Subject: driverless low-lift pallet truck with a rider's seat

Hello,

We are an integrator and equip one customer's battery plant, which grows hall by hall. We need 60 driverless low-lift trucks a year to carry pallets from stand to stand. A person must also be able to board one, sit, and drive it without its computer. After a power failure the load must come down and the truck be towed.

A loaded pallet weighs up to 2,000 kg and measures 1,200 x 1,200 mm; its centre of mass may lie 100 mm to either side. Its thin, flat bottom needs support across at least 900 mm. The stands hold it by two edges: 1,080 mm clear between them, underside 310 mm above the floor, 200 mm free behind. It must rise at least 50 mm clear within 4 s.

The truck may be 3,050 mm long and 1,400 mm wide. Doors are 3,400 mm high, and the service lift takes 1,600 kg. It should run at 1.5 m/s, stop laden from that speed within 1.6 m, and last an eight-hour shift on 48 V. The chargers touch its left side, seen from the nose toward the load, with two contacts 70 mm apart and 200 mm above the floor. The navigation reflectors hang 2.8 to 3.2 m high.

The hall is dry and level, with floor joints up to 4 mm. Static charge must drain from frame to floor through less than 100 megohms. EN ISO 3691-4 applies. Our technicians will swap control units on site, so they must reach them easily.

We aim at 60,000 euros a truck. We take it that you have the usual works of a special-truck builder: machining, sheet, plate and tube work, welding and coating, with foundries, forges, plastics moulders and drive dealers as suppliers.

Kind regards

The designer's answer:

## What the pallet and its stand demand

The deck must pass under 310 mm with room to spare, then lift the pallet at least 50 mm clear. I set it 260 mm high lowered and 380 mm raised: 50 mm of gap going in, 70 mm of clearance coming out, 120 mm of lift. A deck 1,000 mm wide leaves 40 mm to each side of the stand.

The pallet's centre lies 620 mm from the bulkhead. The drive wheel is 1,631 mm ahead of that point, and the load rollers 2,020 mm behind the drive wheel. So the rollers take 2,000 x 1,631 / 2,020 = 1,615 kg of the load. Raised, they stand 85 mm nearer and take 1,686 kg.

The worst side has the pallet 100 mm off centre. With the rollers' middles 550 mm apart, 19.6 kN x 100 / 550 = 3.6 kN moves across. The rollers also take about 430 kg of the truck itself, so that side carries about 13.6 kN, or 14.0 kN raised.

## Two tonnes on a truck under 1,600 kg

| Question | Chosen | Alternative | Why it loses |
|---|---|---|---|
| Support | Rollers under the platform | Counterbalanced forks | A body 1,850 long has its mass centre about 825 behind the front axle. With the load 700 ahead, balance alone takes 2,000 x 700 / 825 = 1,697 kg |
| | | Outriggers outside the stand | 1,200 + 2 x (25 + 100) = 1,450 mm wide |
| Load surface | Closed deck | Two open forks | The thin pallet bottom hangs free between them |
| Lift | One cylinder and a linkage | A cylinder at each corner | This stroke needs 355 mm closed; the lowered deck is 260 high |
| Drive | One steered wheel, two sprung castors | Two driven wheels | A second motor, gearbox and brake work against the price |
| Battery | Lithium iron phosphate, 120 kg | Lead-acid | At 35 Wh/kg about 340 kg, which makes the truck about 1,620 kg |

## One cylinder, both ends level

The cylinder stands in the bulkhead and pushes the platform up. Two levers and two upper links guide the heel as a parallelogram. A crank on each lever pulls a rod, and the rod swings a rocker with two rollers down at the tip. Heel and tip therefore rise together.

- **Cylinder:** it raises about 2,315 kg, or 23 kN. A 50 mm bore has 1,963 mm², so this takes close to 120 bar. The relief valve opens at 180 bar, which gives 35 kN.
- **Pull rods:** the rocker turns 13.6 kN at 250 mm into 13.6 x 250 / 85 = 40 kN. The 20 mm neck carries 40,000 / 314 = 127 MPa, which C45 takes at rest. Each lift swings the M24 threads by up to 40,000 / 353 = 113 MPa.
- **Pins:** the rocker's pin is the worst, with about 45 kN from rod and rollers together. At 25 mm in double shear it sees 45,000 / 982 = 46 MPa. Bending governs: 22.5 kN x 27 mm / 1,534 mm³ = 396 MPa, where hardened 42CrMo4 yields at about 750.
- **Torsion tube:** an off-centre pallet sends about 3.6 kN x 245 mm = 0.9 kN m from lever to lever. A 60 x 10 tube sees 26 MPa.
- **Rollers:** 7.0 kN each, raised, on two 6204 bearings, or 3.5 kN per bearing against about 6.5 kN static.

When lowered, the platform's yokes rest on two ribs of the rear wall, not on the oil.

## Driving, steering, stopping

- **Traction:** 3,400 kg at 2% rolling resistance needs 667 N, or 85 N m at a wheel of 127 mm radius. A 7.1 N m motor through 24.1:1 gives 160 N m after losses.
- **Steering:** the laden drive wheel carries about 11 kN. Turning it on the spot takes about 0.6 x 11,000 x 0.035 = 231 N m. The 2.39 N m servo through 200:1 gives 400 N m after losses. The wheel turns 90° each way, so the truck can pivot about its rollers.
- **Brake:** 16 N m x 24.1 / 0.127 = 3.0 kN, or 0.89 m/s² laden. From 1.5 m/s that is 1.26 m, plus 0.15 m of response.
- **Castors:** each spring gives 1.1 kN as fitted and 180 N/mm more, so a 4 mm joint does not lift the drive wheel.

Tips first, the truck runs at 0.3 m/s and stops in about 80 mm. Two sprung flaps lean 114 mm beyond the deck and stop it on contact.

## A seat across, a scanner on top

From seat back to pedal the rider needs about 1,040 mm. Placed lengthwise, that makes the truck some 400 mm longer and breaks the 3,050 mm limit. Placed across, it fits the 1,100 mm body. Pedals and hand wheel are wired to their controllers, so driving needs no computer.

The reflectors fix the navigation scanner's height. It stands on a rigid tube gantry; the doors leave room, so nothing has to fold. The control cabinet opens toward the load, and most of its modules clip onto a rail.

## Sixty a year: plate before patterns

Casting patterns and injection moulds would be spread over few trucks. The price therefore favours cut and welded steel, bought drives and one-sided forming moulds.

| Pieces | Material | Process | What it asks of the shape |
|---|---|---|---|
| Floor, webs, rear wall, lugs | S355, 12 to 20 mm | Laser, weld | Pivots reamed in line after welding, while the sides are open |
| Walls, roof, hood, fork channels | S235, 4 to 10 mm | Laser, bend or roll | Curved one way only |
| Deck | S235, 6 mm | Laser, countersink | Screw heads flush |
| Gantry | S235 tube, 4 mm wall | Saw, mitre, weld | Straight members |
| Cabinet | DC01, 2 mm | Laser, bend | Folded lips |
| Levers, upper links, rocker cranks | S355, 40 mm | Plasma-cut, bore | Bush seats bored |
| Rods, forks, wheel hub | C45 | Turn, mill | Bar and billet shapes |
| Pivot pins | 42CrMo4 | Turn, harden, grind | Plain cylinders |
| Steering pinion | 16MnCr5 | Hob, case-harden | Ground bore |
| Rollers | C45 core, TPU tread | Turn, mould over | Slight crown |
| Console, dash | ABS, 2.5 mm | Vacuum-form | 4° draft |

Motors, gearbox, slewing ring, cylinder, power pack, battery, scanners, seat and controllers are bought.

## Leads that move

Five leads reach the turning drive unit through a free, level loop between an anchor and a holder on the brake. The cylinder's DN6 hose passes the rear wall with no bend under R100. Platform leads hang in a loop that takes the lift.

## Assembly and service

1. Weld chassis, platform and gantry; ream the pivots before the sides close; coat.
2. Hang the castors, crane in the drive unit, then hang levers and cylinder.
3. Join and pin the platform; set the rods by their threaded forks.
4. Fit cabinet, gantry and cables, slide in the battery, then fit seat and covers.

Without power, a knob on the lowering valve sets the load down. Two screws parked beside the drive release the brake, and the webs have towing eyes.

## Check against the brief

- **60 a year:** the processes need no large tooling; the works hours per truck are still to be worked out.
- **2,000 kg, 100 mm off centre:** met at rest by calculation for rods, pins, tube and rollers; the load test is to come. Estimated stress at the heel lugs' welds swings by 108 MPa per lift; their fatigue life, and the rod threads', must be worked out from the customer's yearly lifts, still to be asked, and tested. They belong in the yearly inspection.
- **Pallet support:** met, 1,000 mm for 900.
- **Stand:** met, 40 mm at each side; the flaps reach 143 mm behind the pallet, where 200 are free.
- **Lift:** 65 to 70 mm clear in about 3 s, for 50 mm in 4 s, met before deflection; sag is to be tested.
- **Length and width:** met, 2,749 mm of 3,050 over edge and flaps, 1,253 mm of 1,400 over lamps.
- **Doors:** met, 3,081 mm under 3,400.
- **Mass:** met on an estimate of 1,400 kg; the service lift takes 1,600.
- **Speed:** met, 1.5 m/s takes 2,720 of the motor's 3,350 rpm.
- **Stop:** 1.4 m calculated; to be tested.
- **Shift:** 11.8 kWh covers eight hours at an estimated mean of 1 kW; to be tested. At the motor's full 2.5 kW it lasts less than 4.7 h.
- **48 V and chargers:** met, contacts on the left, 70 mm apart at 200 mm.
- **Reflectors:** met, the scanner looks out at 3.00 to 3.06 m.
- **Floor joints:** by calculation the drive wheel keeps its load; a laden start with the rollers against a 4 mm edge is to be tested. A stall is likely: raised, the leading rollers need 10.5 x 18 / 38.5 = 4.9 kN, and the drive wheel's peak of 450 N m gives 3.5 kN. The travel control then backs off 30 mm and takes the edge at 0.2 m/s, where the truck carries 68 J and the climb takes 42 J. At peak torque, less rolling resistance, that run-up needs 68 / (3.5 - 0.7) = 24 mm, and the stand leaves 200 - 143 = 57 mm behind the flaps. With the corner scanners muted it is held to 0.05 m/s and carries only 4 J. The first 2.5 mm of climb take 26 J, of which peak torque gives 19 J, so it would stall there. Either the drive's peak must rise to about 710 N m, which climbs from rest if the tyre grips 5.6 kN, or the muted stretches must be free of joints, a question still open with the customer.
- **Static:** to be tested. The antistatic drive tyre is the only path, so a spare must match it.
- **Manual driving and recovery:** provided; to be tested.
- **Access to controls:** to be tested. The cabinet's units are behind one cover with six screws, but the traction and steering controllers are under the seat hood, which has six more and comes off with the seat on it. At about 30 kg it takes two technicians, unless it gets a hinge.
- **EN ISO 3691-4:** open; the safety functions' performance levels are to be worked out, then stops and fields tested.
- **60,000 euros:** not costed; this needs suppliers' quotes before release. One drive unit, one cylinder and cut plate serve it.

Two risks I do not accept, and what answers them: the front safety edge is 25 mm deep, less than a laden stop from creep, so the corner scanners must act first. While their fields are muted, the safety controller holds the driverless truck to 0.05 m/s, which stops it in about 1 + 5 = 6 mm but slows close work. Right beside the hand wheel, the lamp stand would leave the knob about 44 mm, room for a finger but not a hand. It therefore stands 280 mm behind the wheel's axis, where the knob passes it by about 160 mm. From there the lamp, tilted 20° down, lights the floor about 3.7 m ahead of the nose.

A trade-off I accept: the large sheets need deburring by hand.

design.py (build123d, millimetres) builds the pieces and their assembly, and ends with product, the parts list, where each made piece names the folder of its shop programs. Its other words: bodies: what moves as one, the first standing still; joins: how the copies of a body hold; joints: a tree, each at 0 in the pose drawn; stops: copies that meet at the end of a range; loops: pins that close a linkage; couples: gears, screws, belts and cables; rolls: how it runs on the floor; springs: their two ends; cables: drawn only; order: each copy with the way it comes from, and how far; show: about six seconds of the product at work; along: threaded on before the wire is fixed; carries: the load of its use; yearly: how many are made in a year; spec: the ratings, loads, sizes and flows of such a product; drives: what moves each axis; tools: tool points with their payload; unit: two parts of one bought reducer or screw. Part 1 of 6:

FILE: design.py
"""Autonomous pallet forklift AGV: a side-seated low-lift platform truck for 2,000 kg, with a sensor gantry.

x runs across the truck, y from its nose toward the tips, z up from the floor. It stands lowered and steered straight.
"""
import functools
import math

from build123d import *


RIGHT, LEFT, BACK, FRONT, UP, DOWN = (1, 0, 0), (-1, 0, 0), (0, 1, 0), (0, -1, 0), (0, 0, 1), (0, 0, -1)
SIDES = (1, -1)
CLEAR = {3: 3.4, 4: 4.5, 5: 5.5, 6: 6.6, 8: 9, 10: 11, 12: 13.5, 20: 22}  # clearance holes, ISO 273
PITCH = {3: 0.5, 4: 0.7, 5: 0.8, 6: 1, 8: 1.25, 10: 1.5, 12: 1.75, 20: 2.5, 24: 3}
SUNK = 2.24  # countersink over thread diameter, ISO 10642
CLINCH_HOLE, STANDOFF_HOLE = 6.4, {3: 4.2, 4: 7.1, 5: 7.1}
LEAD_IN = 0.5
GROMMET_SIZES, LEAD_HOLE, GROMMET_HOLE, HARNESS_HOLE, FRAME_HOLE = {12: (7, 17), 20: (15, 25), 25: (19, 31), 40: (32, 48)}, 12, 20, 25, 40  # by hole: bore and flange

# Body
HALF, NOSE, FACET, CORNER_R, WALL = 550, 310, 15, 130, 6
INSIDE = HALF - WALL
FACET_LENGTH = 140  # from the crease to the seam between front and side wall
SKIRT_Z, SILL_Z, FRONT_TOP, SIDE_TOP, ROOF_Z = 95, 305, 685, 1040, 885
ENTRY_X, SHOULDER_Z, SHOULDER_X = -100, 570, -15
STEP_Y, SEAM_Y, BODY_END = 540, 715, 995
SLOPE_Y, SLOPE_Z, ROOF_T, ROOF_EDGE = 935, 805, 10, 600
PLATE, FLOOR_Z = 12, 300  # frame plates
UNDER = FLOOR_Z - PLATE
STATION_Y, REAR_TOP, REAR_T, WEB_X = 640, 740, 20, 210  # the rear wall takes the lift's reactions
REAR_Y = BODY_END - REAR_T
TOW_AT, TOW_R = (110, 80), 28  # an eye under each web, behind the bumper
CRANE_AT, CRANE_THREAD = (490, 885), 20  # for two eye bolts M20, DIN 580; the other two slings go to the cheeks' lashing holes
WEB_LEADS, RIB_LEAD, REAR_LEADS = [(65, 235), (550, 200)], (335, 200), [(200, 235), (-130, 260)]
PANEL_GAP, PANEL_SCREWS = 3, [(y, z) for y in (750, 895) for z in (180, 855)]
SIGHT_SLOT, KEY_AT, STOP_AT, BUTTON_HOLE = (-57, 230, 32, 100), (92, 537), (562, 662), 22.5
GUARD_D, GUARD_WALL, GUARD_H = 76, 3, 20
HOOD_T, RAIL, RAIL_T, RAIL_LENGTH = 4, 40, 6, 280
RAIL_Z = FRONT_TOP - HOOD_T
HUMP_X, HUMP_Y, HUMP_Z = -200, 190, 405  # guard over the slewing ring

# Bumper and corner scanners
BUMPER_X, BUMPER_Y, BUMPER_END, BUMPER_R, BUMPER_T, BUMPER_Z = 585, -50, 215, 50, 8, 45  # the band leads scanners and brackets, so the edge has its whole depth to give
BAND_T, EDGE_DEPTH, TAB = 4, 25, 40
BUMPER_BOLTS = [(s * x, y) for s in SIDES for x, y in ((265, WALL + 25), (INSIDE - 25, 190))]
SCANNER_OUT, SCANNER_Z, SCANNER_D, SCANNER_H, BRACKET_T, BRACKET_R = (220, 70), 230, 56, 80, 8, 12  # along and off the facet
SCANNER_BOLTS, SCANNER_LEAD, SCANNER_PITCH = [(u, z) for u in (30, 115) for z in (150, 200)], (72, 185), 30

# Operator's station
SEAT_Y, SEAT_W, SEAT_BOLTS = 315, 450, [(x, y) for x in (70, 300) for y in (165, 465)]
SEAT_LEAD, STATION_LEADS, SPOT_LEAD = (360, 440), [(-470, STOP_AT[1]), (-445, 325), (0, 335)], 100
HIP_X, HIP_SPAN, HIP_Y, HIP_LOW, HIP_HIGH, BAR_D, BAR_R = 8, 240, 60, 100, 185, 16, 28
HIP_BOLTS = [(HIP_X, HIP_Y), (HIP_X + HIP_SPAN, HIP_Y)]
GRAB_ANGLE, GRAB_Z, GRAB_SPAN, GRAB_OUT = 25, 720, 295, 60
FORM_T, FORM_R, FORM_DRAFT, FLANGE = 2.5, 20, 4, 20
CONSOLE_Y, CONSOLE_Z, CONSOLE_LENGTH, CONSOLE_H, CONSOLE_DEPTH, CONSOLE_SLOPE = 188, 700, 330, 338, 170, 15
CONSOLE_CUT = (110, 160)  # its lower rear corner
CONSOLE_SCREWS = [(-11, 40), (-11, 270), (110, -11), (CONSOLE_LENGTH + 11, 40), (CONSOLE_LENGTH + 11, 200)]
HAND_WHEEL_Y, HAND_WHEEL_OUT, HAND_WHEEL_D, HAND_WHEEL_PCD = 300, 110, 200, 76
SELECTOR_Y, CONTROL_Z = (270, 410), 955  # direction and lift, on the console's face
HORN_Y, DASH_STOP_X, RESET_X, DASH_OUT = sum(SELECTOR_Y) / 2, -190, -120, 65
DASH_HALF, DASH_H, DASH_DEPTH, DASH_SLOPE, GAUGE_X = 410, 150, 110, 15, -335
BRIDGE_W, BRIDGE_T, BRIDGE_END, BRIDGE_FOOT, BRIDGE_GAP, DASH_HOLES = 60, 5, 55, (615, 672), 0.5, (44, 32)  # the buttons' steel bracket, and their ways through the dash
DASH_SCREWS = [(s * (DASH_HALF + 11), z) for s in SIDES for z in (35, 115)]
PEDALS, PEDAL_BOLT = [(-455, 390), (-455, 510)], 72
STAND_Y, STAND_Z, STAND_FOOT, STAND_HEAD, STAND_H, SPOT_Z, SPOT_D = 580, 775, 120, 88, 715, 1580, 110  # so far back that a hand on the wheel's knob clears the stand
STAND_BOLTS = [(STAND_Y + s * 30, STAND_Z + z) for z in (10, 65) for s in SIDES]

# Gantry
POST_X, POST_Y, TUBE, TUBE_T, TUBE_R = 495, 740, 50, 4, 8
CROSSBAR_Z, CROSSBAR_H, KNEE_Z, LEAN = 2055, 60, 2130, 20
GANTRY_TOP = 2800  # middle of the top bar
TOP_X = POST_X - (GANTRY_TOP - KNEE_Z) * math.tan(math.radians(LEAN))
POST_Z = ROOF_Z + PLATE
FOOT_BOLTS = [(x, y) for x in (-35, 2) for y in (-115, 65)]
CAMERA_X, CAMERA_Z, LAMP_Z, PROJECTOR_Z, PROJECTOR_TILT, VOICE_Z, POST_LEAD_Z = -222, 1705, 1990, 1820, 35, 1290, 1040
PROJECTOR_LEAD_Z = PROJECTOR_Z + 60
PAD, PAD_T, LEVEL_GAP, LEVEL_T, NAV_LEAD, ANTENNA_X, ANTENNA_D = 170, 10, 16, 8, 125, 170, 36
LEVEL_BOLTS, NAV_BOLTS = [(0, -70), (-62, 70), (62, 70)], [(x, y) for x in (-40, 40) for y in (-40, 40)]
NAV_Z = GANTRY_TOP + TUBE / 2 + PAD_T + LEVEL_GAP + LEVEL_T

# Control cabinet and screen
CABINET_HALF, CABINET_DEPTH, CABINET_H, CABINET_T, LIP = 435, 190, 325, 2, 28
CABINET_BOLTS = [(s * 395, y) for s in SIDES for y in (50, 135)]
COVER_SCREWS = [(x, z) for x in (-400, 0, 400) for z in (16, CABINET_H - 16)]
CARRIER_GAP, CARRIER_T, CARRIER_SCREWS = 12, 4, [(x, z) for x in (-365, 365) for z in (55, 275)]
FLOOR_SLOTS, SLOT_Y = (-200, 260), 790  # cable ways from the cabinet into the battery bay
SCREEN_X, SCREEN_Z, SCREEN_W, SCREEN_H, SCREEN_T, VESA = 290, 1365, 270, 200, 40, 75
STALK_SCREWS, DOUBLER_T, SCREEN_LEAD, GAUGE_LEAD = [(s * 18, 95) for s in SIDES], 5, (SCREEN_X - 70, 90), (GAUGE_X + 30, 24)
FAN_AT, FAN_PITCH = (-250, 165), 71.5
FAN_SCREWS, VESA_SCREWS = ([(a * pitch / 2, b * pitch / 2) for a in SIDES for b in SIDES] for pitch in (FAN_PITCH, VESA))
BOARD_W, BOARD_H, BOARD_T, BOARD_AT, BOARD_GAP = 120, 80, 1.6, (-260, 90), 10
BOARD_HOLES = [(x, y) for x in (-55, 55) for y in (-35, 35)]
BOARD_PLUGS = {"charge contactor": (-42, -32), "right lamp": (-28, -32), "right projector": (-14, -32), "voice unit": (0, -32), "spot lamp": (14, -32), "left projector": (28, -32), "left lamp": (42, -32),
               "low switch and horn": (-39, 32), "top switch": (-21, 32), "CAN": (-1, 32), "fan": (18, 32), "supply": (40, 32)}
DIN_AT, DIN_LENGTH, DIN_PITCH = (135, 205), 490, 75  # top-hat rail 35 x 7.5, EN 60715
DIN_SCREWS = [k * DIN_PITCH for k in range(-3, 4)]

# Drive and steering unit
DRIVE_Y, WHEEL_D, WHEEL_W, RIM_D, WHEEL_PCD, WHEEL_SPIGOT = 300, 254, 100, 190, 100, 60
WHEEL_Z, WHEEL_FACE, TYRE_BOND = WHEEL_D / 2, -30, 0.1
BEVEL_X, BEVEL_RATIO, HELICAL_RATIO, REDUCER_RATIO = 88, 41 / 7, 70 / 17, 40
GEARBOX_TOP, RING_Z, RING_H, RING_STEP = 300, 325, 30, 5
MODULE, RING_TEETH, PINION_TEETH, BACKLASH = 3, 105, 21, 0.15
PINION_X = MODULE * (RING_TEETH + PINION_TEETH) / 2
RING_BORE, RING_SPLIT, INNER_PCD, OUTER_PCD, RING_PILOT = 176, 238, 212, 270, 188
BRACKET_Z, DRIVE_T = RING_Z + RING_H + RING_STEP, 20
BRACKET_TOP = BRACKET_Z + DRIVE_T
SEAT_BAR, SEAT_BAR_Y, SEAT_BAR_X = 40, 205, (-90, 260)
DRIVE_BOLTS = [(x, s * SEAT_BAR_Y) for s in SIDES for x in (-65, 85, 235)]
LIFTING_EYES = [(-60, 130), (-60, -130), (120, 150), (120, -150)]  # tapped, to crane the unit in
RELEASE_PCD, RELEASE_SEAT, RELEASE_SHANK, RELEASE_PARK = 88, 3.5, 14, [(x, -100) for x in (190, 220)]  # the brake's release screws wait in the drive bracket
MOTOR_D, MOTOR_TOP, MOTOR_PCD, SHAFT_D, BRAKE_FLANGE, BRAKE_H, BRAKE_PCD = 170, 535, 196, 20, 9, 48.4, 112
REDUCER_PILOT, REDUCER_PITCH, REDUCER_TOP, SERVO_TOP, SERVO_PCD, PINION_BORE, PINION_H = 80, 96, 490, 610, 90, 22, 45
INPUT_Z, INPUT_WEB, INPUT_KEY_Z, CAM_T = 268, 4, 283, 3
STEER_RANGE, COUPLING_Z, BUFFER_AT = 90, 476, (-112, BEVEL_X, 278)
HOLDER_X, HOLDER_T, HOLDER_H, HOLDER_SCREWS = 71, 3, 34, [(42, s * 24) for s in SIDES]  # the leads' holder turns with the motor
LOOP_Z, LOOP_REACH, LANE_Y, LANE = 650, (280, 255), 450, 11  # the leads' free loop lies level; they lie side by side on its anchor
ANCHOR_AT, ANCHOR_W, ANCHOR_T, ANCHOR_END, ANCHOR_PITCH = (180, 612), 50, 5, 415, 28

# Castors
CASTOR_X, CASTOR_Y, CASTOR_D, CASTOR_W, CASTOR_H, CASTOR_T, CASTOR_TRAIL, CASTOR_HOLES = 370, 200, 125, 50, 155, 5, 38, (60, 80)
ARM_Y, ARM_T, DROOP_Y, CASTOR_DROOP = 380, 15, 445, 1.5  # the arm's tail meets the droop bolt, 1.5 degrees below level
PEG_D, PEG_LOW, CASTOR_TRAVEL, BOSS_H = 40, 15, 10, 20  # the pegs meet when the wheel has risen by 7 to 11, which holds the truck's heel under 1.7 degrees
CASTOR_SHIM, CASTOR_SHIMS = 3, 2  # one comes out for each 3 that the drive tyre wears
ARM_Z = CASTOR_H + CASTOR_SHIMS * CASTOR_SHIM
ARM_TOP = ARM_Z + ARM_T
SPRING_D, SPRING_WIRE, SPRING_COILS, SPRING_FREE = 64, 11, 5.5, 118  # 180 N/mm: 1.1 kN as fitted, 2.9 kN at the pegs

# Lift linkage
LIFT, LEVER_RUN, FORK_X = 120, 245, 275
PIN_D, PIN_PLAY, BUSH_D, CROSS_D, EYE_R, EYE_W, LUG_T, LUG_GAP = 25, 0.04, 28, 8, 28, 40, 20, 45
LUG_X = (LUG_GAP + LUG_T) / 2
LEVER_AT, LINK_AT, ROCKER_AT = (925, 200), (BODY_END + EYE_R, 500), (2070, 140)
REACH = (LEVER_RUN, -LIFT / 2)  # from a pivot on the chassis to its pivot on the platform
CRANK, TAIL, TORSION_D, TORSION_WALL = (50, 75), (-80, 0), 60, 10
ROCKER_CRANK, ROCKER_RUN, BOGIE_DROP, TANDEM = (-35, -80), 250, 10, 58
ROLLER_D, ROLLER_W, TREAD, AXLE_D, AXLE_SEAT, SHIM, BOGIE_T = 85, 100, 8, 20, 6, 2, 15
ROLLER_SEAT, AXLE_PLAY, END_PLAY = 46.98, 0.02, 0.5  # seat 47 N7, axle 20 g6
AXLE_LENGTH = ROLLER_W + 2 * (SHIM + AXLE_SEAT) + END_PLAY
HEEL_AT = (LEVER_AT[0] + REACH[0], LEVER_AT[1] + REACH[1])
HEAD_AT = (LINK_AT[0] + REACH[0], LINK_AT[1] + REACH[1])
CRANK_AT = (HEEL_AT[0] + CRANK[0], HEEL_AT[1] + CRANK[1])
PULL_AT = (ROCKER_AT[0] + ROCKER_CRANK[0], ROCKER_AT[1] + ROCKER_CRANK[1])
BOGIE_AT = (ROCKER_AT[0] + ROCKER_RUN, ROLLER_D / 2 + BOGIE_DROP)
ROCKER_REACH = (ROCKER_RUN, BOGIE_AT[1] - ROCKER_AT[1])
ROD_SPAN = math.dist(CRANK_AT, PULL_AT)
ROD_SLOPE = math.degrees(math.atan2(PULL_AT[1] - CRANK_AT[1], PULL_AT[0] - CRANK_AT[0]))
ROD_D, ROD_THREAD, ROD_LENGTH, FORK_H, FORK_NOSE, FORK_SLOT, FORK_BACK = 24, 70, 700, 50, 25, 60, 105
HUB_D, HUB_LENGTH, BOSS_D = 50, 188, 56
BOGIE_X = (AXLE_LENGTH + BOGIE_T) / 2 - AXLE_SEAT
ARM_X = BOGIE_X + BOGIE_T / 2 + (LUG_GAP - EYE_W) / 2 + LUG_T / 2
CYLINDER_AT, CYLINDER_CLOSED, CYLINDER_SPARE, CYLINDER_GAP = (1080, 130), 355, 5, 32
PISTON_Z, PISTON_H = 51, 40
GLAND_Z = PISTON_Z + PISTON_H + CYLINDER_SPARE + LIFT
PORT_D, PORT_PITCH, PORT_X, PORT_Z, HOSE_END = 16.7, 1.337, 40, (55, GLAND_Z), 42  # G 3/8
HOSE_D, HOSE_BEND, (HOSE_X, HOSE_Z) = 14, 100, REAR_LEADS[0]  # the hose's bend radius, and where it passes the rear wall
YOKE_AT = (CYLINDER_AT[0], CYLINDER_AT[1] + CYLINDER_CLOSED + CYLINDER_SPARE)
YOKE_X, YOKE_NOSE, YOKE_LEAD, REST_Z = (CYLINDER_GAP + LUG_T) / 2, 1008, (1225, 515), 460
LUG_RIB, FOOT_SLANT, PUNCH_HOLE = 52, 40, 20  # the spring pin of the cylinder's foot lies aslant, so that it and the punch pass the barrel

# Platform
DECK_HALF, DECK_Z, DECK_T, DECK_END, CHEEK_Z, CHEEK_T = 500, 260, 6, 2560, 65, 8
CHEEK_CUT = (110, 75)  # its lower corner at the tip
BULKHEAD_Y, BULKHEAD_TOP, LID_T, FACE_T = 1020, 570, 3, 15
FACE_Y = HEAD_AT[0] + EYE_R
DECK_Y, FRAME_Z, LID_Z, BETWEEN = FACE_Y + FACE_T, DECK_Z - DECK_T, BULKHEAD_TOP - LID_T, DECK_HALF - CHEEK_T
CHANNEL_W, CHANNEL_T, CHANNEL_R, CHANNEL_Z, TIP_Y, RIB_Y = 210, 8, 10, 100, 2490, (1620, 2200)
WINDOW_HALF, RIB_DEPTH, LID_LEAD = 50, 60, (365, 1170)
SWITCH_Z = LID_Z - PLATE + LIFT - 5  # the yoke covers the top switch at full lift
LOW_SWITCH_AT, FLAG_END, FLAG_H = (-80, REST_Z + 4), -100, 30  # only the flag on the left yoke comes before the low switch, and leaves it within 5 of lift
HATCH_Y, HATCH_D, LASH_AT, LASH_D = 1950, 140, (1690, 220), 26
DECK_SCREWS = [(s * FORK_X + x, y) for s in SIDES for x, y in ((-60, 1360), (60, 1360), (0, 1700), (0, 2150), (-60, 2440), (60, 2440))]
LID_SCREWS, TOP_RAIL, REAR_SCANNER_AT = [(x, FACE_Y - 30) for x in (-440, -150, 150, 340)], 100, (440, 1250)
TIP_SCANNER_AT, SHELF_W, TIP_LEAD, TIP_SCANNER_LEAD = (TIP_Y - 35, 130), 80, (FORK_X - 72, 225), (-100, 225)  # it scans 74 above the floor, and 194 when raised

# Tip guards: two flaps across the platform's end, which lean out by their swing and give 114 before they are flush with the deck
GUARD_X, GUARD_Y, GUARD_W, GUARD_T, GUARD_LOW = 246, TIP_Y + CHEEK_T, 470, 3, 140
FLAP_AT, FLAP_TOP, FLAP_DROP, FLAP_SWING, FLAP_SHAFT = (42, 231), 11, 185, 40, 10
FLAP_FACE, FLAP_HALF = DECK_END - GUARD_Y - FLAP_AT[0], GUARD_W / 2 + 1 + GUARD_T
FLAP_WINDOW, FLAP_STOP, TIP_SENSOR_Z = (-32, 8, -66, -17), (-27.75, -24), 177  # window and stop screw from the pivot, along the flap
FLAP_SPRING_X, FLAP_SPRING_D, FLAP_SPRING_WIRE, FLAP_SPRING_COILS, FLAP_SPRING_PITCH = -100, 18, 4, 17, 4.2  # a torsion spring, by its mean diameter
FLAP_SPRING_LEGS, FLAP_SPRING_FREE = (35, FLAP_SWING + 9), 75  # degrees: each leg from plumb, and the preload
FLAP_SPRING_SEAT = (5, 184, 197)  # a slot in the base: width, from, to

# Power
BATTERY_HALF, BATTERY_Y, BATTERY_W, BATTERY_H, BATTERY_RIM = 485, 844, 250, 300, 35
CELL, CELL_COUNT, BATTERY_WALL, BATTERY_LID, GLAND_X, GLAND_PITCH, GLAND_H = (54, 174, 207), 16, 5, 3, 440, 40, 22
SLIDE_LENGTH, SLIDE_W, SLIDE_T, SLIDE_PITCH, SLIDE_RAMP, SLIDE_SCREWS, SLIDE_RECESS = 985, 40, 6, 160, 60, (-420, 0, 420), 0.5
CLAMP_X, CLAMP_PITCH, CLAMP_T, RIM_T, PAD_W, PAD_RUBBER = 522, 100, 8, 5, 12, 5
HEEL_W, HEEL_LENGTH, HEEL_T, HEEL_PLAY = 28, 130, 15, 0.3
GUIDE, GUIDE_X, GUIDE_LENGTH, GUIDE_MITRE, TRAY_W, TRAY_Y, TRAY_Z = 20, 350, 300, 60, 180, (725, 830), 810
POWER_AT, POWER_W, POWER_H, POWER_T, POWER_BOLTS = (195, 500), 510, 268, 6, ((-210, 115), (-10, -118))
PACK_AT, PACK_Z, PACK_BLOCK, PACK_SPIGOT = (420, 250), 460, 110, 80
PACK_MOTOR_BOLTS = [(a * 45, b * 45) for a in SIDES for b in SIDES]
SENSOR_PORT_D, SENSOR_PORT_Y, SENSOR_LENGTH = 13.2, -35, 58  # G 1/4
PLUG_AT, DISCONNECT_AT, CHARGE_AT, JUNCTION_AT = (492, 690), (385, 832), (500, 200), (-140, 430)
PLUG_SCREWS, DISCONNECT_SCREWS = [(s * 38, -40) for s in SIDES], [(s * 38, 0) for s in SIDES]
CHARGE_PITCH, COLLAR_D, COLLAR_H, NUT_H, LUG_PALM, LUG_REACH, STUD_H = 70, 25, 16, 6.8, 2.5, 35, 21  # the collars stand 10 clear inside the wall
# Units on the panels: place (x, z), width, height, depth. Each is held by a screw above and one below.
POWER_UNITS = {"traction": (40, 500, 180, 140, 70), "steering": (185, 500, 90, 150, 45), "main": (270, 566, 60, 90, 60), "pump": (340, 566, 60, 90, 60),
               "charge": (410, 566, 60, 90, 60), "branch": (275, 435, 70, 70, 35), "fuse": (345, 435, 40, 90, 35), "junction": (410, 436, 60, 96, 25)}
STRIP_UNITS = {"minus": (68, 612, 30, 112, 25), "control": (45, 388, 30, 140, 25)}  # these lie on their side
CABINET_UNITS = {"computer": (-260, 215, 190, 110, 65), "gyro": (-100, 90, 50, 50, 25)}
RAIL_UNITS = {"safety": (-30, 112, 100, 115), "converter": (72, 86, 125, 120), "switch": (142, 45, 100, 80), "radio": (192, 45, 100, 80), "relay": (228, 18, 80, 70), "terminals": (285, 90, 55, 45), "stop": (355, 45, 100, 115)}
EAR = 7


# Sketches and features that many pieces share

def sin(degrees):
    return math.sin(math.radians(degrees))


def cos(degrees):
    return math.cos(math.radians(degrees))


def tan(degrees):
    return math.tan(math.radians(degrees))


def at(point, along=UP, across=None):
    """The place at a point whose z axis lies along a direction."""
    return Plane(point, x_dir=across, z_dir=along).location


def circle_of(diameter, count, start=0):
    return [(diameter / 2 * cos(start + 360 * k / count), diameter / 2 * sin(start + 360 * k / count)) for k in range(count)]


def outline(*corners):
    """A sketch through corners (u, v), or (u, v, radius) where they are rounded."""
    ends = []
    for before, here, after in zip(corners[-1:] + corners[:-1], corners, corners[1:] + corners[:1]):
        point, radius = Vector(here[:2]), here[2] if len(here) > 2 else 0
        back, on = (Vector(before[:2]) - point).normalized(), (Vector(after[:2]) - point).normalized()
        half = back.get_angle(on) / 2
        ends.append((point + back * radius / tan(half), point + (back + on).normalized() * (radius / sin(half) - radius), point + on * radius / tan(half)) if radius else (point,))
    return through(ends)


def through(arcs):
    """A sketch along arcs of three points, or single points, with straight lines between them."""
    edges = []
    for here, after in zip(arcs, arcs[1:] + arcs[:1]):
        if len(here) > 1:
            edges.append(Edge.make_three_point_arc(*here))
        if (Vector(after[0]) - Vector(here[-1])).length > 1e-6:
            edges.append(Edge.make_line(here[-1], after[0]))
    return Face(Wire(edges))


def oblong(u0, u1, v0, v1, radius=0):
    return outline((u0, v0, radius), (u1, v0, radius), (u1, v1, radius), (u0, v1, radius))


def belt(*circles):
    """The outline that a belt takes round circles (u, v, radius), given anticlockwise."""
    normals = [math.degrees(math.atan2(b[1] - a[1], b[0] - a[0]) - math.acos((a[2] - b[2]) / math.dist(a[:2], b[:2]))) for a, b in zip(circles, circles[1:] + circles[:1])]
    return through([[(u + r * cos(a), v + r * sin(a)) for a in (start, start + (end - start) % 360 / 2, end)] for (u, v, r), start, end in zip(circles, normals[-1:] + normals[:-1], normals)])


def strip(thickness, radius, *path):
    """The section of a bent sheet that lies to the left of a path. A third number at a corner is its own inside radius."""
    near, far = [], []
    for k, here in enumerate(path):
        point = Vector(here[:2])
        ways = [(Vector(b[:2]) - Vector(a[:2])).normalized() for a, b in zip(path[max(k - 1, 0):k + 1], path[max(k - 1, 0) + 1:k + 2])]
        left, other = (Vector(-way.Y, way.X) for way in (ways[0], ways[-1]))
        beyond = point + (left + other) * thickness / (1 + left.dot(other))
        inside = here[2] if len(here) > 2 else radius
        radii = (0, 0) if len(ways) == 1 else (inside + thickness, inside) if ways[0].cross(ways[1]).Z > 0 else (inside, inside + thickness)
        near.append((point.X, point.Y, radii[0]))
        far.append((beyond.X, beyond.Y, radii[1]))
    return outline(*near, *far[::-1])


def toothed(teeth):
    """The outline of an involute spur gear with a tooth on its x axis."""
    pitch = MODULE * teeth / 2
    base, tip, root = pitch * cos(20), pitch + MODULE, pitch - 1.25 * MODULE
    involute = lambda r: math.degrees(math.tan(math.acos(base / r)) - math.acos(base / r))
    half = lambda r: 90 / teeth - math.degrees(BACKLASH / 2 / pitch) + involute(pitch) - involute(max(r, base))
    spot = lambda k, r, side: (r * cos(360 * k / teeth + side * half(r)), r * sin(360 * k / teeth + side * half(r)))
    flank, arcs = (max(base, root), pitch, tip), []
    for k in range(teeth):
        arcs += [[spot(k, r, -1) for r in flank], [spot(k, r, 1) for r in flank[::-1]], [spot(k, root, 1), spot(k + 0.5, root, 0), spot(k + 1, root, -1)]]
    return through(arcs)


def block(x0, x1, y0, y1, z0, z1, mode=Mode.ADD):
    with Locations(((x0 + x1) / 2, (y0 + y1) / 2, (z0 + z1) / 2)):
        Box(abs(x1 - x0), abs(y1 - y0), abs(z1 - z0), mode=mode)


def round_bar(diameter, start, along, length, mode=Mode.ADD):
    with Locations(at(start, along)):
        Cylinder(diameter / 2, length, align=(Align.CENTER, Align.CENTER, Align.MIN), mode=mode)


def holes(diameter, along, points, depth=25):
    """Holes that reach a depth to each side of their points."""
    with Locations(*[at(point, along) for point in points]):
        Hole(diameter / 2, depth)


def sunk_holes(thread, along, points, depth=20):
    with Locations(*[at(point, along) for point in points]):
        CounterSinkHole(CLEAR[thread] / 2, SUNK * thread / 2, depth, 90)


def eye_bore(diameter, points, width):
    """Bores along x through a width, with a lead-in at each mouth."""
    r, w = diameter / 2, width / 2
    for y, z in points:
        revolve(Pos(0, y, z) * outline((-w, 0), (w, 0), (w, r + LEAD_IN), (w - LEAD_IN, r), (LEAD_IN - w, r), (-w, r + LEAD_IN)), Axis((0, y, z), RIGHT), mode=Mode.SUBTRACT)


def plate_x(sketch, thickness, x=0, mode=Mode.ADD):
    """Extrudes a sketch of (y, z) to both sides of x."""
    extrude(Plane.YZ.offset(x) * sketch, thickness / 2, both=True, mode=mode)


def plate_y(sketch, thickness, y=0, mode=Mode.ADD):
    """Extrudes a sketch of (x, z) from y toward the tips."""
    extrude(Plane.XZ.offset(-y) * sketch, thickness, dir=BACK, mode=mode)


def plate_z(sketch, thickness, z=0, mode=Mode.ADD):
    """Extrudes a sketch of (x, y) from z upward."""
    extrude(Plane.XY.offset(z) * sketch, thickness, dir=UP, mode=mode)


def turned(*profile, axis=Axis.Z, mode=Mode.ADD):
    """Revolves a profile of (radius, place along the axis)."""
    plane = Plane(axis.position, x_dir=BACK, z_dir=Vector(BACK).cross(axis.direction))
    revolve(plane * outline(*profile), axis, mode=mode)


def mirrored(part):
    with BuildPart() as other:
        mirror(part, Plane.YZ)
    return other.part


# Standard parts

def socket(across, top, depth):
    extrude(Plane.XY.offset(top) * outline(*circle_of(across / cos(30), 6)), depth, dir=DOWN, mode=Mode.SUBTRACT)


@functools.cache
def make_cap_screw(d, length):  # ISO 4762
    head, key, tip = {3: 5.5, 4: 7, 5: 8.5, 6: 10, 8: 13, 10: 16, 12: 18}[d], {3: 2.5, 4: 3, 5: 4, 6: 5, 8: 6, 10: 8, 12: 10}[d], min(0.1 * d, 0.6)
    with BuildPart() as screw:
        turned((0, -length), (d / 2 - tip, -length), (d / 2, tip - length), (d / 2, 0), (head / 2, 0), (head / 2, 0.9 * d), (head / 2 - 0.09 * d, d), (0, d))
        socket(key, d, 0.55 * d)
    return screw.part


@functools.cache
def make_button_screw(d, length):  # ISO 7380
    head, high, key, tip = {3: 5.7, 4: 7.6, 5: 9.5, 6: 10.5, 8: 14}[d] / 2, 0.55 * d, {3: 2, 4: 2.5, 5: 3, 6: 4, 8: 5}[d], 0.1 * d
    with BuildPart() as screw:
        turned((0, -length), (d / 2 - tip, -length), (d / 2, tip - length), (d / 2, 0), (head, 0), (head, 0.25 * high), (0.75 * head, 0.75 * high, 0.4 * d), (0.46 * head, high), (0, high))
        socket(key, high, 0.6 * high)
    return screw.part


@functools.cache
def make_sunk_screw(d, length):  # ISO 10642
    with BuildPart() as screw:
        turned((0, -length), (0.4 * d, -length), (d / 2, 0.1 * d - length), (d / 2, (1 - SUNK) * d / 2), (SUNK * d / 2, 0), (0, 0))
        socket({4: 2.5, 6: 4, 10: 6}[d], 0, 0.42 * d)
    return screw.part


def make_set_screw():  # ISO 4026, M4 x 4
    with BuildPart() as screw:
        turned((0, -4), (1.6, -4), (2, -3.6), (2, -0.4), (1.6, 0), (0, 0))
        socket(2, 0, 1.6)
    return screw.part


def hexagon(d, high):
    across = {8: 13, 10: 16, 12: 18, 24: 36}[d]
    plate_z(outline(*circle_of(across / cos(30), 6)), high)
    turned((0, 0), (across / 2, 0), (0.6 * across, 0.075 * across), (0.6 * across, high - 0.075 * across), (across / 2, high), (0, high), mode=Mode.INTERSECT)


@functools.cache
def make_hex_bolt(d, length):  # ISO 4017
    with BuildPart() as bolt:
        hexagon(d, {8: 5.3, 10: 6.4, 12: 7.5}[d])
        turned((0, -length), (d / 2 - 0.6, -length), (d / 2, 0.6 - length), (d / 2, 0), (0, 0))
    return bolt.part


@functools.cache
def make_nut(d, thin=False):  # ISO 4032, or ISO 4035
    with BuildPart() as nut:
        hexagon(d, d / 2 if thin else {8: 6.8, 12: 10.8}[d])
        Hole(d / 2)
    return nut.part


@functools.cache
def make_ring(bore, outside, high):
    """A plain ring on z = 0: shim, washer, sleeve, bearing ring, or the room of a coil spring."""
    with BuildPart() as ring:
        turned((bore / 2, 0), (outside / 2, 0), (outside / 2, high), (bore / 2, high))
    return ring.part


@functools.cache
def make_clinch_nut():  # M5
    with BuildPart() as nut:
        turned((2.5, -0.9), (CLINCH_HOLE / 2, -0.9), (CLINCH_HOLE / 2, 0), (4.35, 0), (4.35, 2), (2.5, 2))
    return nut.part


@functools.cache
def make_bush(length):  # flanged composite bush 25 x 28, flange 35
    with BuildPart() as bush:
        turned((PIN_D / 2, 1.5 - length), (BUSH_D / 2 - 0.2, 1.5 - length), (BUSH_D / 2, 2.1 - length), (BUSH_D / 2, 0), (17.5, 0), (17.5, 1.5), (PIN_D / 2, 1.5, 1.3))
    return bush.part


@functools.cache
def make_spring_pin():  # ISO 8752, 8 x 50, about its middle
    with BuildPart() as pin:
        turned((2.5, -25), (3.25, -25), (CROSS_D / 2, -23.2), (CROSS_D / 2, 23.2), (3.25, 25), (2.5, 25))
        block(-0.5, 0.5, 0, -CROSS_D, -25, 25, Mode.SUBTRACT)
    return pin.part


@functools.cache
def make_key(length):  # DIN 6885 A, 6 x 6, along z about its middle
    with BuildPart() as key:
        plate_x(oblong(-3, 3, -length / 2, length / 2, 3), 6)
    return key.part


def keyseat(shaft, z, length):
    plate_x(oblong(-3, 3, z - length / 2, z + length / 2, 3), 6, shaft / 2 - 0.5, Mode.SUBTRACT)


def keyway(bore, z0, z1):
    block(0, bore / 2 + 2.8, -3, 3, z0, z1, Mode.SUBTRACT)


def make_grommet(hole, wall):
    """Pushed in from above z = 0; its tapered lip snaps out under the wall."""
    (bore, flange), r = (size / 2 for size in GROMMET_SIZES[hole]), hole / 2
    with BuildPart() as grommet:
        turned((bore, -wall - 3), (r - 0.8, -wall - 3), (r + 1.2, -wall - 1), (r + 1.2, -wall), (r, -wall), (r, 0), (flange, 0), (flange, 2, 0.8), (bore, 2, 0.4))
    return grommet.part


@functools.cache
def make_e_clip():  # DIN 6799, for a groove of 8
    with BuildPart() as clip:
        turned((4, 0), (8, 0), (8, 1), (4, 1))
        plate_z(outline((0, -3.3), (3, -3.3), (9, -1.5), (9, 1.5), (3, 3.3), (0, 3.3)), 1, mode=Mode.SUBTRACT)
    return clip.part


# Chassis: a welded frame of plate. Most of its pieces keep the truck's heights.

SEAM = (NOSE + FACET_LENGTH * cos(FACET), FACET_LENGTH * sin(FACET))
CORNER = (HALF, (HALF - NOSE) * tan(FACET))
HOOD_SCREWS = [(x, WALL + 25) for x in (70, 220)] + [(x, STATION_Y - 25) for x in (70, 220)] + [(INSIDE - 25, y) for y in (265, 415)]


def on_facet(side, along, out, z):
    """A point measured from the crease along a facet of the nose, and out from it."""
    return (side * (NOSE + along * cos(FACET) + out * sin(FACET)), along * sin(FACET) - out * cos(FACET), z)


def facet_normal(side):
    return (side * sin(FACET), -cos(FACET), 0)


def inner_corner(gap=0):
    """The right front corner of what lies inside the walls."""
    inset = WALL + gap
    crease = NOSE - inset * tan(FACET / 2)
    return [(crease, inset, 8), (HALF - inset, inset + (HALF - inset - crease) * tan(FACET), CORNER_R - inset)]


def make_front_wall():
    x, z, wide, high = SIGHT_SLOT
    with BuildPart() as wall:
        plate_z(strip(WALL, 8, (-SEAM[0], SEAM[1]), (-NOSE, 0), (NOSE, 0), SEAM), FRONT_TOP - SKIRT_Z, SKIRT_Z)
        plate_y(outline((-HALF, SILL_Z), (ENTRY_X, SILL_Z, 20), (ENTRY_X, SHOULDER_Z, 40), (SHOULDER_X, FRONT_TOP), (SHOULDER_X, SIDE_TOP), (-HALF, SIDE_TOP)), 100, -10, Mode.SUBTRACT)  # the way in
        plate_y(oblong(x - wide / 2, x + wide / 2, z - high / 2, z + high / 2, 6), WALL, mode=Mode.SUBTRACT)  # sight slot for the drive wheel
        holes(BUTTON_HOLE, BACK, [(KEY_AT[0], 0, KEY_AT[1])])
        for side in SIDES:
            holes(6, facet_normal(side), [on_facet(side, u, 0, v) for u, v in SCANNER_BOLTS])
            holes(GROMMET_HOLE, facet_normal(side), [on_facet(side, SCANNER_LEAD[0], 0, SCANNER_LEAD[1])])
    return wall.part


def side_wall():
    with BuildPart() as wall:
        plate_z(strip(WALL, CORNER_R - WALL, SEAM, CORNER, (HALF, SEAM_Y)), SIDE_TOP - SKIRT_Z, SKIRT_Z)
        plate_x(outline((STEP_Y, ROOF_Z, 6), (BODY_END, ROOF_Z), (BODY_END, SIDE_TOP), (STEP_Y, SIDE_TOP)), 40, HALF, Mode.SUBTRACT)
        holes(BUTTON_HOLE, RIGHT, [(HALF, *STOP_AT)])
    return wall.part


def make_right_wall():
    return side_wall()


def make_left_wall():
    with BuildPart() as wall:
        mirror(side_wall(), Plane.YZ)
        holes(5, RIGHT, [(-HALF, CONSOLE_Y + u, CONSOLE_Z + v) for u, v in CONSOLE_SCREWS])
        holes(6, RIGHT, [(-HALF, *bolt) for bolt in STAND_BOLTS])
        holes(6, RIGHT, [(-HALF, CHARGE_AT[0], CHARGE_AT[1] + s * 45) for s in SIDES])  # charge contacts
        holes(COLLAR_D + 1, RIGHT, [(-HALF, CHARGE_AT[0] + s * CHARGE_PITCH / 2, CHARGE_AT[1]) for s in SIDES])
    return wall.part


def make_floor_plate():
    corner = inner_corner()
    with BuildPart() as floor:
        plate_z(outline(*corner, (INSIDE, REAR_Y), (-INSIDE, REAR_Y), *[(-x, y, r) for x, y, r in corner[::-1]]), PLATE)
        plate_z(belt((0, DRIVE_Y, 180), (PINION_X, DRIVE_Y, 50)), PLATE, mode=Mode.SUBTRACT)  # the drive unit goes through here
        for way in ((280, 390, 55, 100), (290, 380, 470, 560), (-170, -90, 665, 715)):
            plate_z(oblong(*way, 15), PLATE, mode=Mode.SUBTRACT)  # cable ways
        holes(CLEAR[12], UP, [(s * CASTOR_X, DROOP_Y, 0) for s in SIDES])
        holes(8, UP, [(s * CLAMP_X, BATTERY_Y + k * CLAMP_PITCH / 2, 0) for s in SIDES for k in SIDES])
        holes(8, UP, [(PACK_AT[0] + s * 35, PACK_AT[1] - 100, 0) for s in SIDES])
        holes(6, UP, [(x + s * PEDAL_BOLT, y, 0) for x, y in PEDALS for s in SIDES])
        holes(6, UP, [(x, BATTERY_Y + s * SLIDE_PITCH / 2, 0) for x in SLIDE_SCREWS for s in SIDES])
    return floor.part


def make_web():  # with a towing eye
    low, (y, z) = SKIRT_Z + PLATE, TOW_AT
    with BuildPart() as web:
        plate_x(outline((WALL, low), (y - TOW_R, low, 10), (y - TOW_R, z - TOW_R, TOW_R), (y + TOW_R, z - TOW_R, TOW_R), (y + TOW_R, low, 10), (STATION_Y, low), (STATION_Y, UNDER), (WALL, UNDER)), PLATE)
        holes(FRAME_HOLE, RIGHT, [(0, *lead) for lead in WEB_LEADS])
        holes(LASH_D, RIGHT, [(0, y, z)])
    return web.part


def make_cross_rib():
    with BuildPart() as rib:
        plate_y(oblong(-INSIDE, INSIDE, SKIRT_Z, UNDER), PLATE)
        holes(FRAME_HOLE, BACK, [(s * RIB_LEAD[0], 0, RIB_LEAD[1]) for s in SIDES])
    return rib.part


def make_sill():
    with BuildPart() as sill:
        plate_x(oblong(0, REAR_Y - STATION_Y - PLATE, SKIRT_Z, UNDER), PLATE)
        holes(6, RIGHT, [(0, y - STATION_Y - PLATE, z) for y, z in PANEL_SCREWS if z < FLOOR_Z])
    return sill.part


def make_panel_rail():
    with BuildPart() as rail:
        plate_x(oblong(0, 205, -RAIL, 0), PLATE)
        holes(6, RIGHT, [(0, y - SEAM_Y, z - ROOF_Z + ROOF_T) for y, z in PANEL_SCREWS if z > FLOOR_Z])
    return rail.part


def make_rear_wall():
    with BuildPart() as wall:
        plate_y(oblong(-INSIDE, INSIDE, SKIRT_Z, REAR_TOP), REAR_T)
        for side in SIDES:
            plate_y(oblong(side * FORK_X - 30, side * FORK_X + 30, 0, FLOOR_Z - 2, 10), REAR_T, mode=Mode.SUBTRACT)  # the levers swing here, to the end of the cylinder's stroke
        holes(PUNCH_HOLE, BACK, [(s * (FORK_X + LUG_X), 0, LEVER_AT[1]) for s in SIDES])  # the levers' spring pins are driven out through here
        holes(FRAME_HOLE, BACK, [(x, 0, z) for x, z in REAR_LEADS])
        holes(4, BACK, [(x + s * 20, REAR_T, z) for x, z in ((YOKE_X, SWITCH_Z), LOW_SWITCH_AT) for s in SIDES], 12)
    return wall.part


def make_station_wall():
    with BuildPart() as wall:
        plate_y(oblong(-INSIDE, INSIDE, FLOOR_Z, ROOF_Z - ROOF_T), WALL)
        plate_y(oblong(455, 520, 380, 560, 15), WALL, mode=Mode.SUBTRACT)  # cable way
        holes(GROMMET_HOLE, BACK, [(x, 0, z) for x, z in STATION_LEADS])
        holes(6, BACK, [(POWER_AT[0] + x, 0, POWER_AT[1] + z) for x, z in POWER_BOLTS])
        holes(5, BACK, [(PLUG_AT[0] + x, 0, PLUG_AT[1] + z) for x, z in PLUG_SCREWS])
        holes(CLEAR[5], BACK, [(DISCONNECT_AT[0] + x, 0, DISCONNECT_AT[1] + z) for x, z in DISCONNECT_SCREWS])
        holes(42, BACK, [(DISCONNECT_AT[0], 0, DISCONNECT_AT[1])])  # the disconnect's knob stands out beside the seat
    return wall.part


def make_roof():
    with BuildPart() as roof:
        plate_x(strip(ROOF_T, 15, (BODY_END, REAR_TOP), (BODY_END, SLOPE_Z), (SLOPE_Y, ROOF_Z), (STEP_Y, ROOF_Z)), 2 * INSIDE)
        plate_z(oblong(-CABINET_HALF, CABINET_HALF, 0, ROOF_EDGE, 20), 100, ROOF_Z - 50, Mode.SUBTRACT)
        for x in FLOOR_SLOTS:
            plate_z(oblong(x - 50, x + 50, SLOT_Y - 25, SLOT_Y + 25, 15), 100, ROOF_Z - 50, Mode.SUBTRACT)
        slope = Plane((0, (BODY_END + SLOPE_Y) / 2, (SLOPE_Z + ROOF_Z) / 2), x_dir=RIGHT, z_dir=(0, ROOF_Z - SLOPE_Z, BODY_END - SLOPE_Y))
        for k in range(8):  # vents of the battery bay
            extrude(slope * Pos(120 * (k - 3.5), 0) * oblong(-45, 45, -7, 7, 7), ROOF_T + 1, both=True, mode=Mode.SUBTRACT)
        holes(10, UP, [(s * (POST_X + x), POST_Y + y, ROOF_Z) for s in SIDES for x, y in FOOT_BOLTS])
        holes(8, UP, [(x, SEAM_Y + y, ROOF_Z) for x, y in CABINET_BOLTS])
        holes(CLEAR[CRANE_THREAD], UP, [(s * CRANE_AT[0], CRANE_AT[1], ROOF_Z) for s in SIDES])  # over the crane bosses
    return roof.part


def make_crane_boss():
    return make_ring(CRANE_THREAD, PEG_D, BOSS_H)


def battery_panel(side):
    with BuildPart() as panel:
        plate_x(outline((PANEL_GAP, SKIRT_Z, 3), (BODY_END - SEAM_Y, SKIRT_Z, 10), (BODY_END - SEAM_Y, SLOPE_Z, 25), (SLOPE_Y - SEAM_Y, ROOF_Z, 25), (PANEL_GAP, ROOF_Z, 3)), WALL)
        sunk_holes(6, (side, 0, 0), [(side * WALL / 2, y - SEAM_Y, z) for y, z in PANEL_SCREWS])
    return panel.part


def make_right_panel():
    return battery_panel(1)


def make_left_panel():
    return mirrored(battery_panel(1))


def make_hood_rail():
    with BuildPart() as rail:
        plate_x(outline((0, 0), (RAIL, 0), (RAIL, RAIL_T), (RAIL_T, RAIL_T), (RAIL_T, RAIL), (0, RAIL)), RAIL_LENGTH)
        holes(6, UP, [(s * 75, 25, 0) for s in SIDES])
    return rail.part


def make_stop_guard():
    return make_ring(GUARD_D - 2 * GUARD_WALL, GUARD_D, GUARD_H)


def make_drive_seat():
    with BuildPart() as bar:
        block(*SEAT_BAR_X, -SEAT_BAR / 2, SEAT_BAR / 2, 0, BRACKET_Z - FLOOR_Z)
        holes(12, UP, [(x, 0, BRACKET_Z - FLOOR_Z) for x, y in DRIVE_BOLTS if y > 0], 30)
    return bar.part


def make_steering_stop():
    reach = BUFFER_AT[0] + WEB_X - PLATE / 2
    with BuildPart() as stop:
        plate_z(outline((0, -25), (reach, -15), (reach, 15), (0, 25)), LUG_T, -LUG_T / 2)
        holes(6, RIGHT, [(reach, 0, 0)], 22)
    return stop.part


# Bumper

def bumper_line(out=0):
    return [(-BUMPER_X - out, BUMPER_END), (-BUMPER_X - out, BUMPER_Y - out), (BUMPER_X + out, BUMPER_Y - out), (BUMPER_X + out, BUMPER_END)]


def make_bumper_tab():
    with BuildPart() as tab:
        plate_z(outline((-TAB / 2, -25), (TAB / 2, -25), (TAB / 2, 20, 10), (-TAB / 2, 20, 10)), PLATE)
        Hole(5)
    return tab.part


def make_bumper_plate():
    a, b, c, d = bumper_line()
    with BuildPart() as plate:
        plate_z(outline((*a, 5), (*b, BUMPER_R), (*c, BUMPER_R), (*d, 5), (490, BUMPER_END, 5), (490, 65, 60), (-490, 65, 60), (-490, BUMPER_END, 5)), BUMPER_T)
        holes(CLEAR[10], UP, [(x, y, 0) for x, y in BUMPER_BOLTS])
    return plate.part


def make_bumper_band():
    with BuildPart() as band:
        plate_z(strip(BAND_T, BUMPER_R - BAND_T, *bumper_line()), SKIRT_Z - BUMPER_T - BUMPER_Z)
        holes(12, BACK, [(300, BUMPER_Y, 20)])
    return band.part


def make_safety_edge():
    with BuildPart() as edge:
        plate_z(strip(EDGE_DEPTH, BUMPER_R, *bumper_line(EDGE_DEPTH)), SKIRT_Z - BUMPER_Z)
        outer = lambda e: abs(e.center().X) > BUMPER_X + EDGE_DEPTH - 1 or e.center().Y < BUMPER_Y - EDGE_DEPTH + 1 or e.geom_type == GeomType.CIRCLE and e.radius > BUMPER_R + 1
        fillet([e for e in edge.edges() if outer(e) and e.bounding_box().size.Z < 1], 16)
    return edge.part


def make_right_scanner_bracket():
    (u, out), rim = SCANNER_OUT, SCANNER_D / 2 + 3
    with BuildPart() as bracket:
        plate_x(strip(BRACKET_T, BRACKET_R, (0, 135), (0, SCANNER_Z + BRACKET_T), (-out - 40, SCANNER_Z + BRACKET_T)), 600)
        plate_z(outline((10, 1), (10, -35, 10), (u - rim, -out - rim, 13), (u + rim, -out - rim, 13), (u + rim, rim - out, 13), (135, -25, 10), (135, 1)), 300, mode=Mode.INTERSECT)
        holes(CLEAR[6], BACK, [(x, 0, z) for x, z in SCANNER_BOLTS])
        holes(GROMMET_HOLE + 10, BACK, [(SCANNER_LEAD[0], 0, SCANNER_LEAD[1])])
        holes(CLEAR[5], UP, [(u + s * SCANNER_PITCH / 2, -out, SCANNER_Z) for s in SIDES])
    return bracket.part


def make_left_scanner_bracket():
    return mirrored(make_right_scanner_bracket())


def make_safety_scanner():
    """Stands on z = 0, with its socket toward +x."""
    r = SCANNER_D / 2
    with BuildPart() as scanner:
        plate_z(oblong(-r, r, -r, r, 10), 40)
        turned((0, 40), (r - 2, 40), (r - 7, SCANNER_H - 8), (r - 4, SCANNER_H - 8), (r - 4, SCANNER_H, 3), (0, SCANNER_H))
        round_bar(12, (r, 0, 25), RIGHT, 10)
        holes(5, UP, [(s * SCANNER_PITCH / 2, 0, 0) for s in SIDES], 10)
    return scanner.part

# Operator's station

def make_seat_hood():
    with BuildPart() as hood:
        plate_y(strip(HOOD_T, 6, (HALF, FRONT_TOP), (SHOULDER_X, FRONT_TOP), (ENTRY_X, SHOULDER_Z), (ENTRY_X, FLOOR_Z)), STATION_Y)
        plate_z(outline((-HALF, WALL + 2), *inner_corner(2), (INSIDE - 2, STATION_Y - 2, 3), (-HALF, STATION_Y - 2)), FRONT_TOP, mode=Mode.INTERSECT)
        plate_x(oblong(DRIVE_Y - HUMP_Y + 15, DRIVE_Y + HUMP_Y - 15, 0, HUMP_Z - 10, 8), 20, ENTRY_X, Mode.SUBTRACT)
        for k in range(10):  # vents
            plate_x(oblong(170 + 30 * k, 180 + 30 * k, 445, 530, 5), 20, ENTRY_X, Mode.SUBTRACT)
        holes(CLEAR[6], UP, [(x, y, FRONT_TOP) for x, y in HOOD_SCREWS])
        holes(CLEAR[8], UP, [(x, y, FRONT_TOP) for x, y in SEAT_BOLTS + HIP_BOLTS])
        holes(20, UP, [(*SEAT_LEAD, FRONT_TOP)])
    return hood.part


def make_rail_doubler():  # under the hip rail's feet
    with BuildPart() as doubler:
        plate_z(oblong(-12, HIP_SPAN + 12, -12, 28, 4), WALL)
        holes(CLEAR[8], UP, [(0, 0, 0), (HIP_SPAN, 0, 0)])
    return doubler.part


def make_gear_guard():
    t, r, wide, high = 2, 3, ENTRY_X - HUMP_X, HUMP_Z - FLOOR_Z
    with BuildPart() as guard:
        plate_x(strip(t, r, (HUMP_Y, 0), (HUMP_Y, high), (-HUMP_Y, high), (-HUMP_Y, 0)), wide - t - r - 2, (t + r + 2 - wide) / 2)
        plate_y(strip(t, r, (-wide / 2, high), (-wide, high), (-wide, 0)), 2 * (HUMP_Y - t - r - 2), t + r + 2 - HUMP_Y)
    return guard.part


def make_floor_mat():
    crease, corner = [(-x, y, r) for x, y, r in inner_corner(3)]
    y0, y1 = DRIVE_Y - HUMP_Y - 3, DRIVE_Y + HUMP_Y + 3
    with BuildPart() as mat:
        plate_z(outline(corner, crease, (ENTRY_X - 3, crease[1]), (ENTRY_X - 3, y0), (HUMP_X - 3, y0, 3), (HUMP_X - 3, y1, 3), (ENTRY_X - 3, y1), (ENTRY_X - 3, STATION_Y - 3), (-365, STATION_Y - 3), (-365, 335, 10), (corner[0], 335)), SILL_Z - FLOOR_Z)
    return mat.part


def make_seat_cushion():
    with BuildPart() as cushion:
        plate_y(outline((0, 12), (400, 12), (400, 55), (60, 72), (0, 72)), SEAT_W, -SEAT_W / 2)
        fillet(cushion.edges().filter_by_position(Axis.Z, 13, 100), 26)
        plate_z(oblong(20, 470, -195, 195, 25), 12)  # steel pan
        holes(8, UP, [(x, y - SEAT_Y, 0) for x, y in SEAT_BOLTS], 20)
    return cushion.part


def make_seat_back():
    with BuildPart() as back:
        plate_y(outline((310, 85), (470, 85), (500, 400), (400, 400)), SEAT_W, -SEAT_W / 2)
        fillet(back.edges(), 35)
        block(405, 460, -170, 170, 12, 90)
    return back.part


def bent_bar(*path):
    with BuildPart() as bar:
        with BuildLine() as line:
            FilletPolyline(*path, radius=BAR_R)
        with BuildSketch(Plane(path[0], z_dir=Vector(path[1]) - Vector(path[0]))):
            Circle(BAR_D / 2)
        sweep(path=line.wire())
    return bar.part


HIP_PATH = [(0, 0, 0), (0, 0, HIP_LOW), (HIP_SPAN, 0, HIP_HIGH), (HIP_SPAN, 0, 0)]
GRAB_PATH = [(0, 0, 0), (0, 0, GRAB_OUT), (GRAB_SPAN, 0, GRAB_OUT), (GRAB_SPAN, 0, 0)]
STAND_PATH = [(0, -STAND_FOOT / 2, 0), (0, -STAND_HEAD / 2, STAND_H), (0, STAND_HEAD / 2, STAND_H), (0, STAND_FOOT / 2, 0)]


def make_hip_rail():
    with BuildPart() as rail:
        add(bent_bar(*HIP_PATH))
        holes(8, UP, [HIP_PATH[0], HIP_PATH[-1]], 20)
    return rail.part


def make_grab_handle():
    return bent_bar(*GRAB_PATH)


def make_lamp_stand():
    return bent_bar(*STAND_PATH)


def make_stand_foot():
    with BuildPart() as foot:
        plate_x(oblong(-85, 85, -10, 105, 8), WALL)
        holes(CLEAR[6], RIGHT, [(0, y - STAND_Y, z - STAND_Z) for y, z in STAND_BOLTS])
    return foot.part


def make_stand_head():
    with BuildPart() as head:
        plate_y(strip(4, 5, (0, -55), (0, 22), (-45, 22)), 100, -50)
        holes(CLEAR[8], UP, [(-28, 0, 22)])
    return head.part


def make_spot_lamp():
    """Stands on z = 0 and shines ahead of the truck and down."""
    r, middle, way = SPOT_D / 2, SPOT_Z - STAND_Z - STAND_H - 22, Vector(0, cos(20), sin(20))
    with BuildPart() as lamp:
        revolve(Pos(0, 0, middle) * Rot(20, 0, 0) * outline((0, -30), (r, -30, 3), (r, 0, 10), (r - 25, 32, 10), (0, 32)), Axis((0, 0, middle), way))
        block(-15, 15, -10, 20, 0, 24)
        round_bar(2 * r - 18, Vector(0, 0, middle) - way * 24, -way, 20, Mode.SUBTRACT)  # the lens lies here
        holes(8, UP, [(0, 0, 0)], 14)
    return lamp.part


def make_spot_lens():
    with BuildPart() as lens:
        turned((0, 0), (SPOT_D / 2 - 9, 0), (SPOT_D / 2 - 9, 4), (SPOT_D / 2 - 25, 9, 40), (0, 9))
    return lens.part


def drawn_shell(faces):
    """A formed shell over z = 0 inside faces (point, outward normal): its outer body and its room."""
    bodies = []
    for inset in (0, FORM_T):
        with BuildPart() as body:
            block(-1000, 1000, -60, 1000, -inset, 1000)
            for point, normal in faces:
                split(bisect_by=Plane(point, z_dir=normal).offset(-inset), keep=Keep.BOTTOM)
            fillet([e for e in body.edges() if e.center().Z > 1 and e.center().Y > -59], FORM_R - inset)
        bodies.append(body.part)
    return bodies


def leaning(angle, draft=FORM_DRAFT):
    return (cos(angle) * cos(draft), sin(angle) * cos(draft), sin(draft))


def on_console(u, out, off=0):
    """A point on the console's sloping top, in its own coordinates."""
    return (u, CONSOLE_H - out * sin(CONSOLE_SLOPE) + off * cos(CONSOLE_SLOPE), out * cos(CONSOLE_SLOPE) + off * sin(CONSOLE_SLOPE))
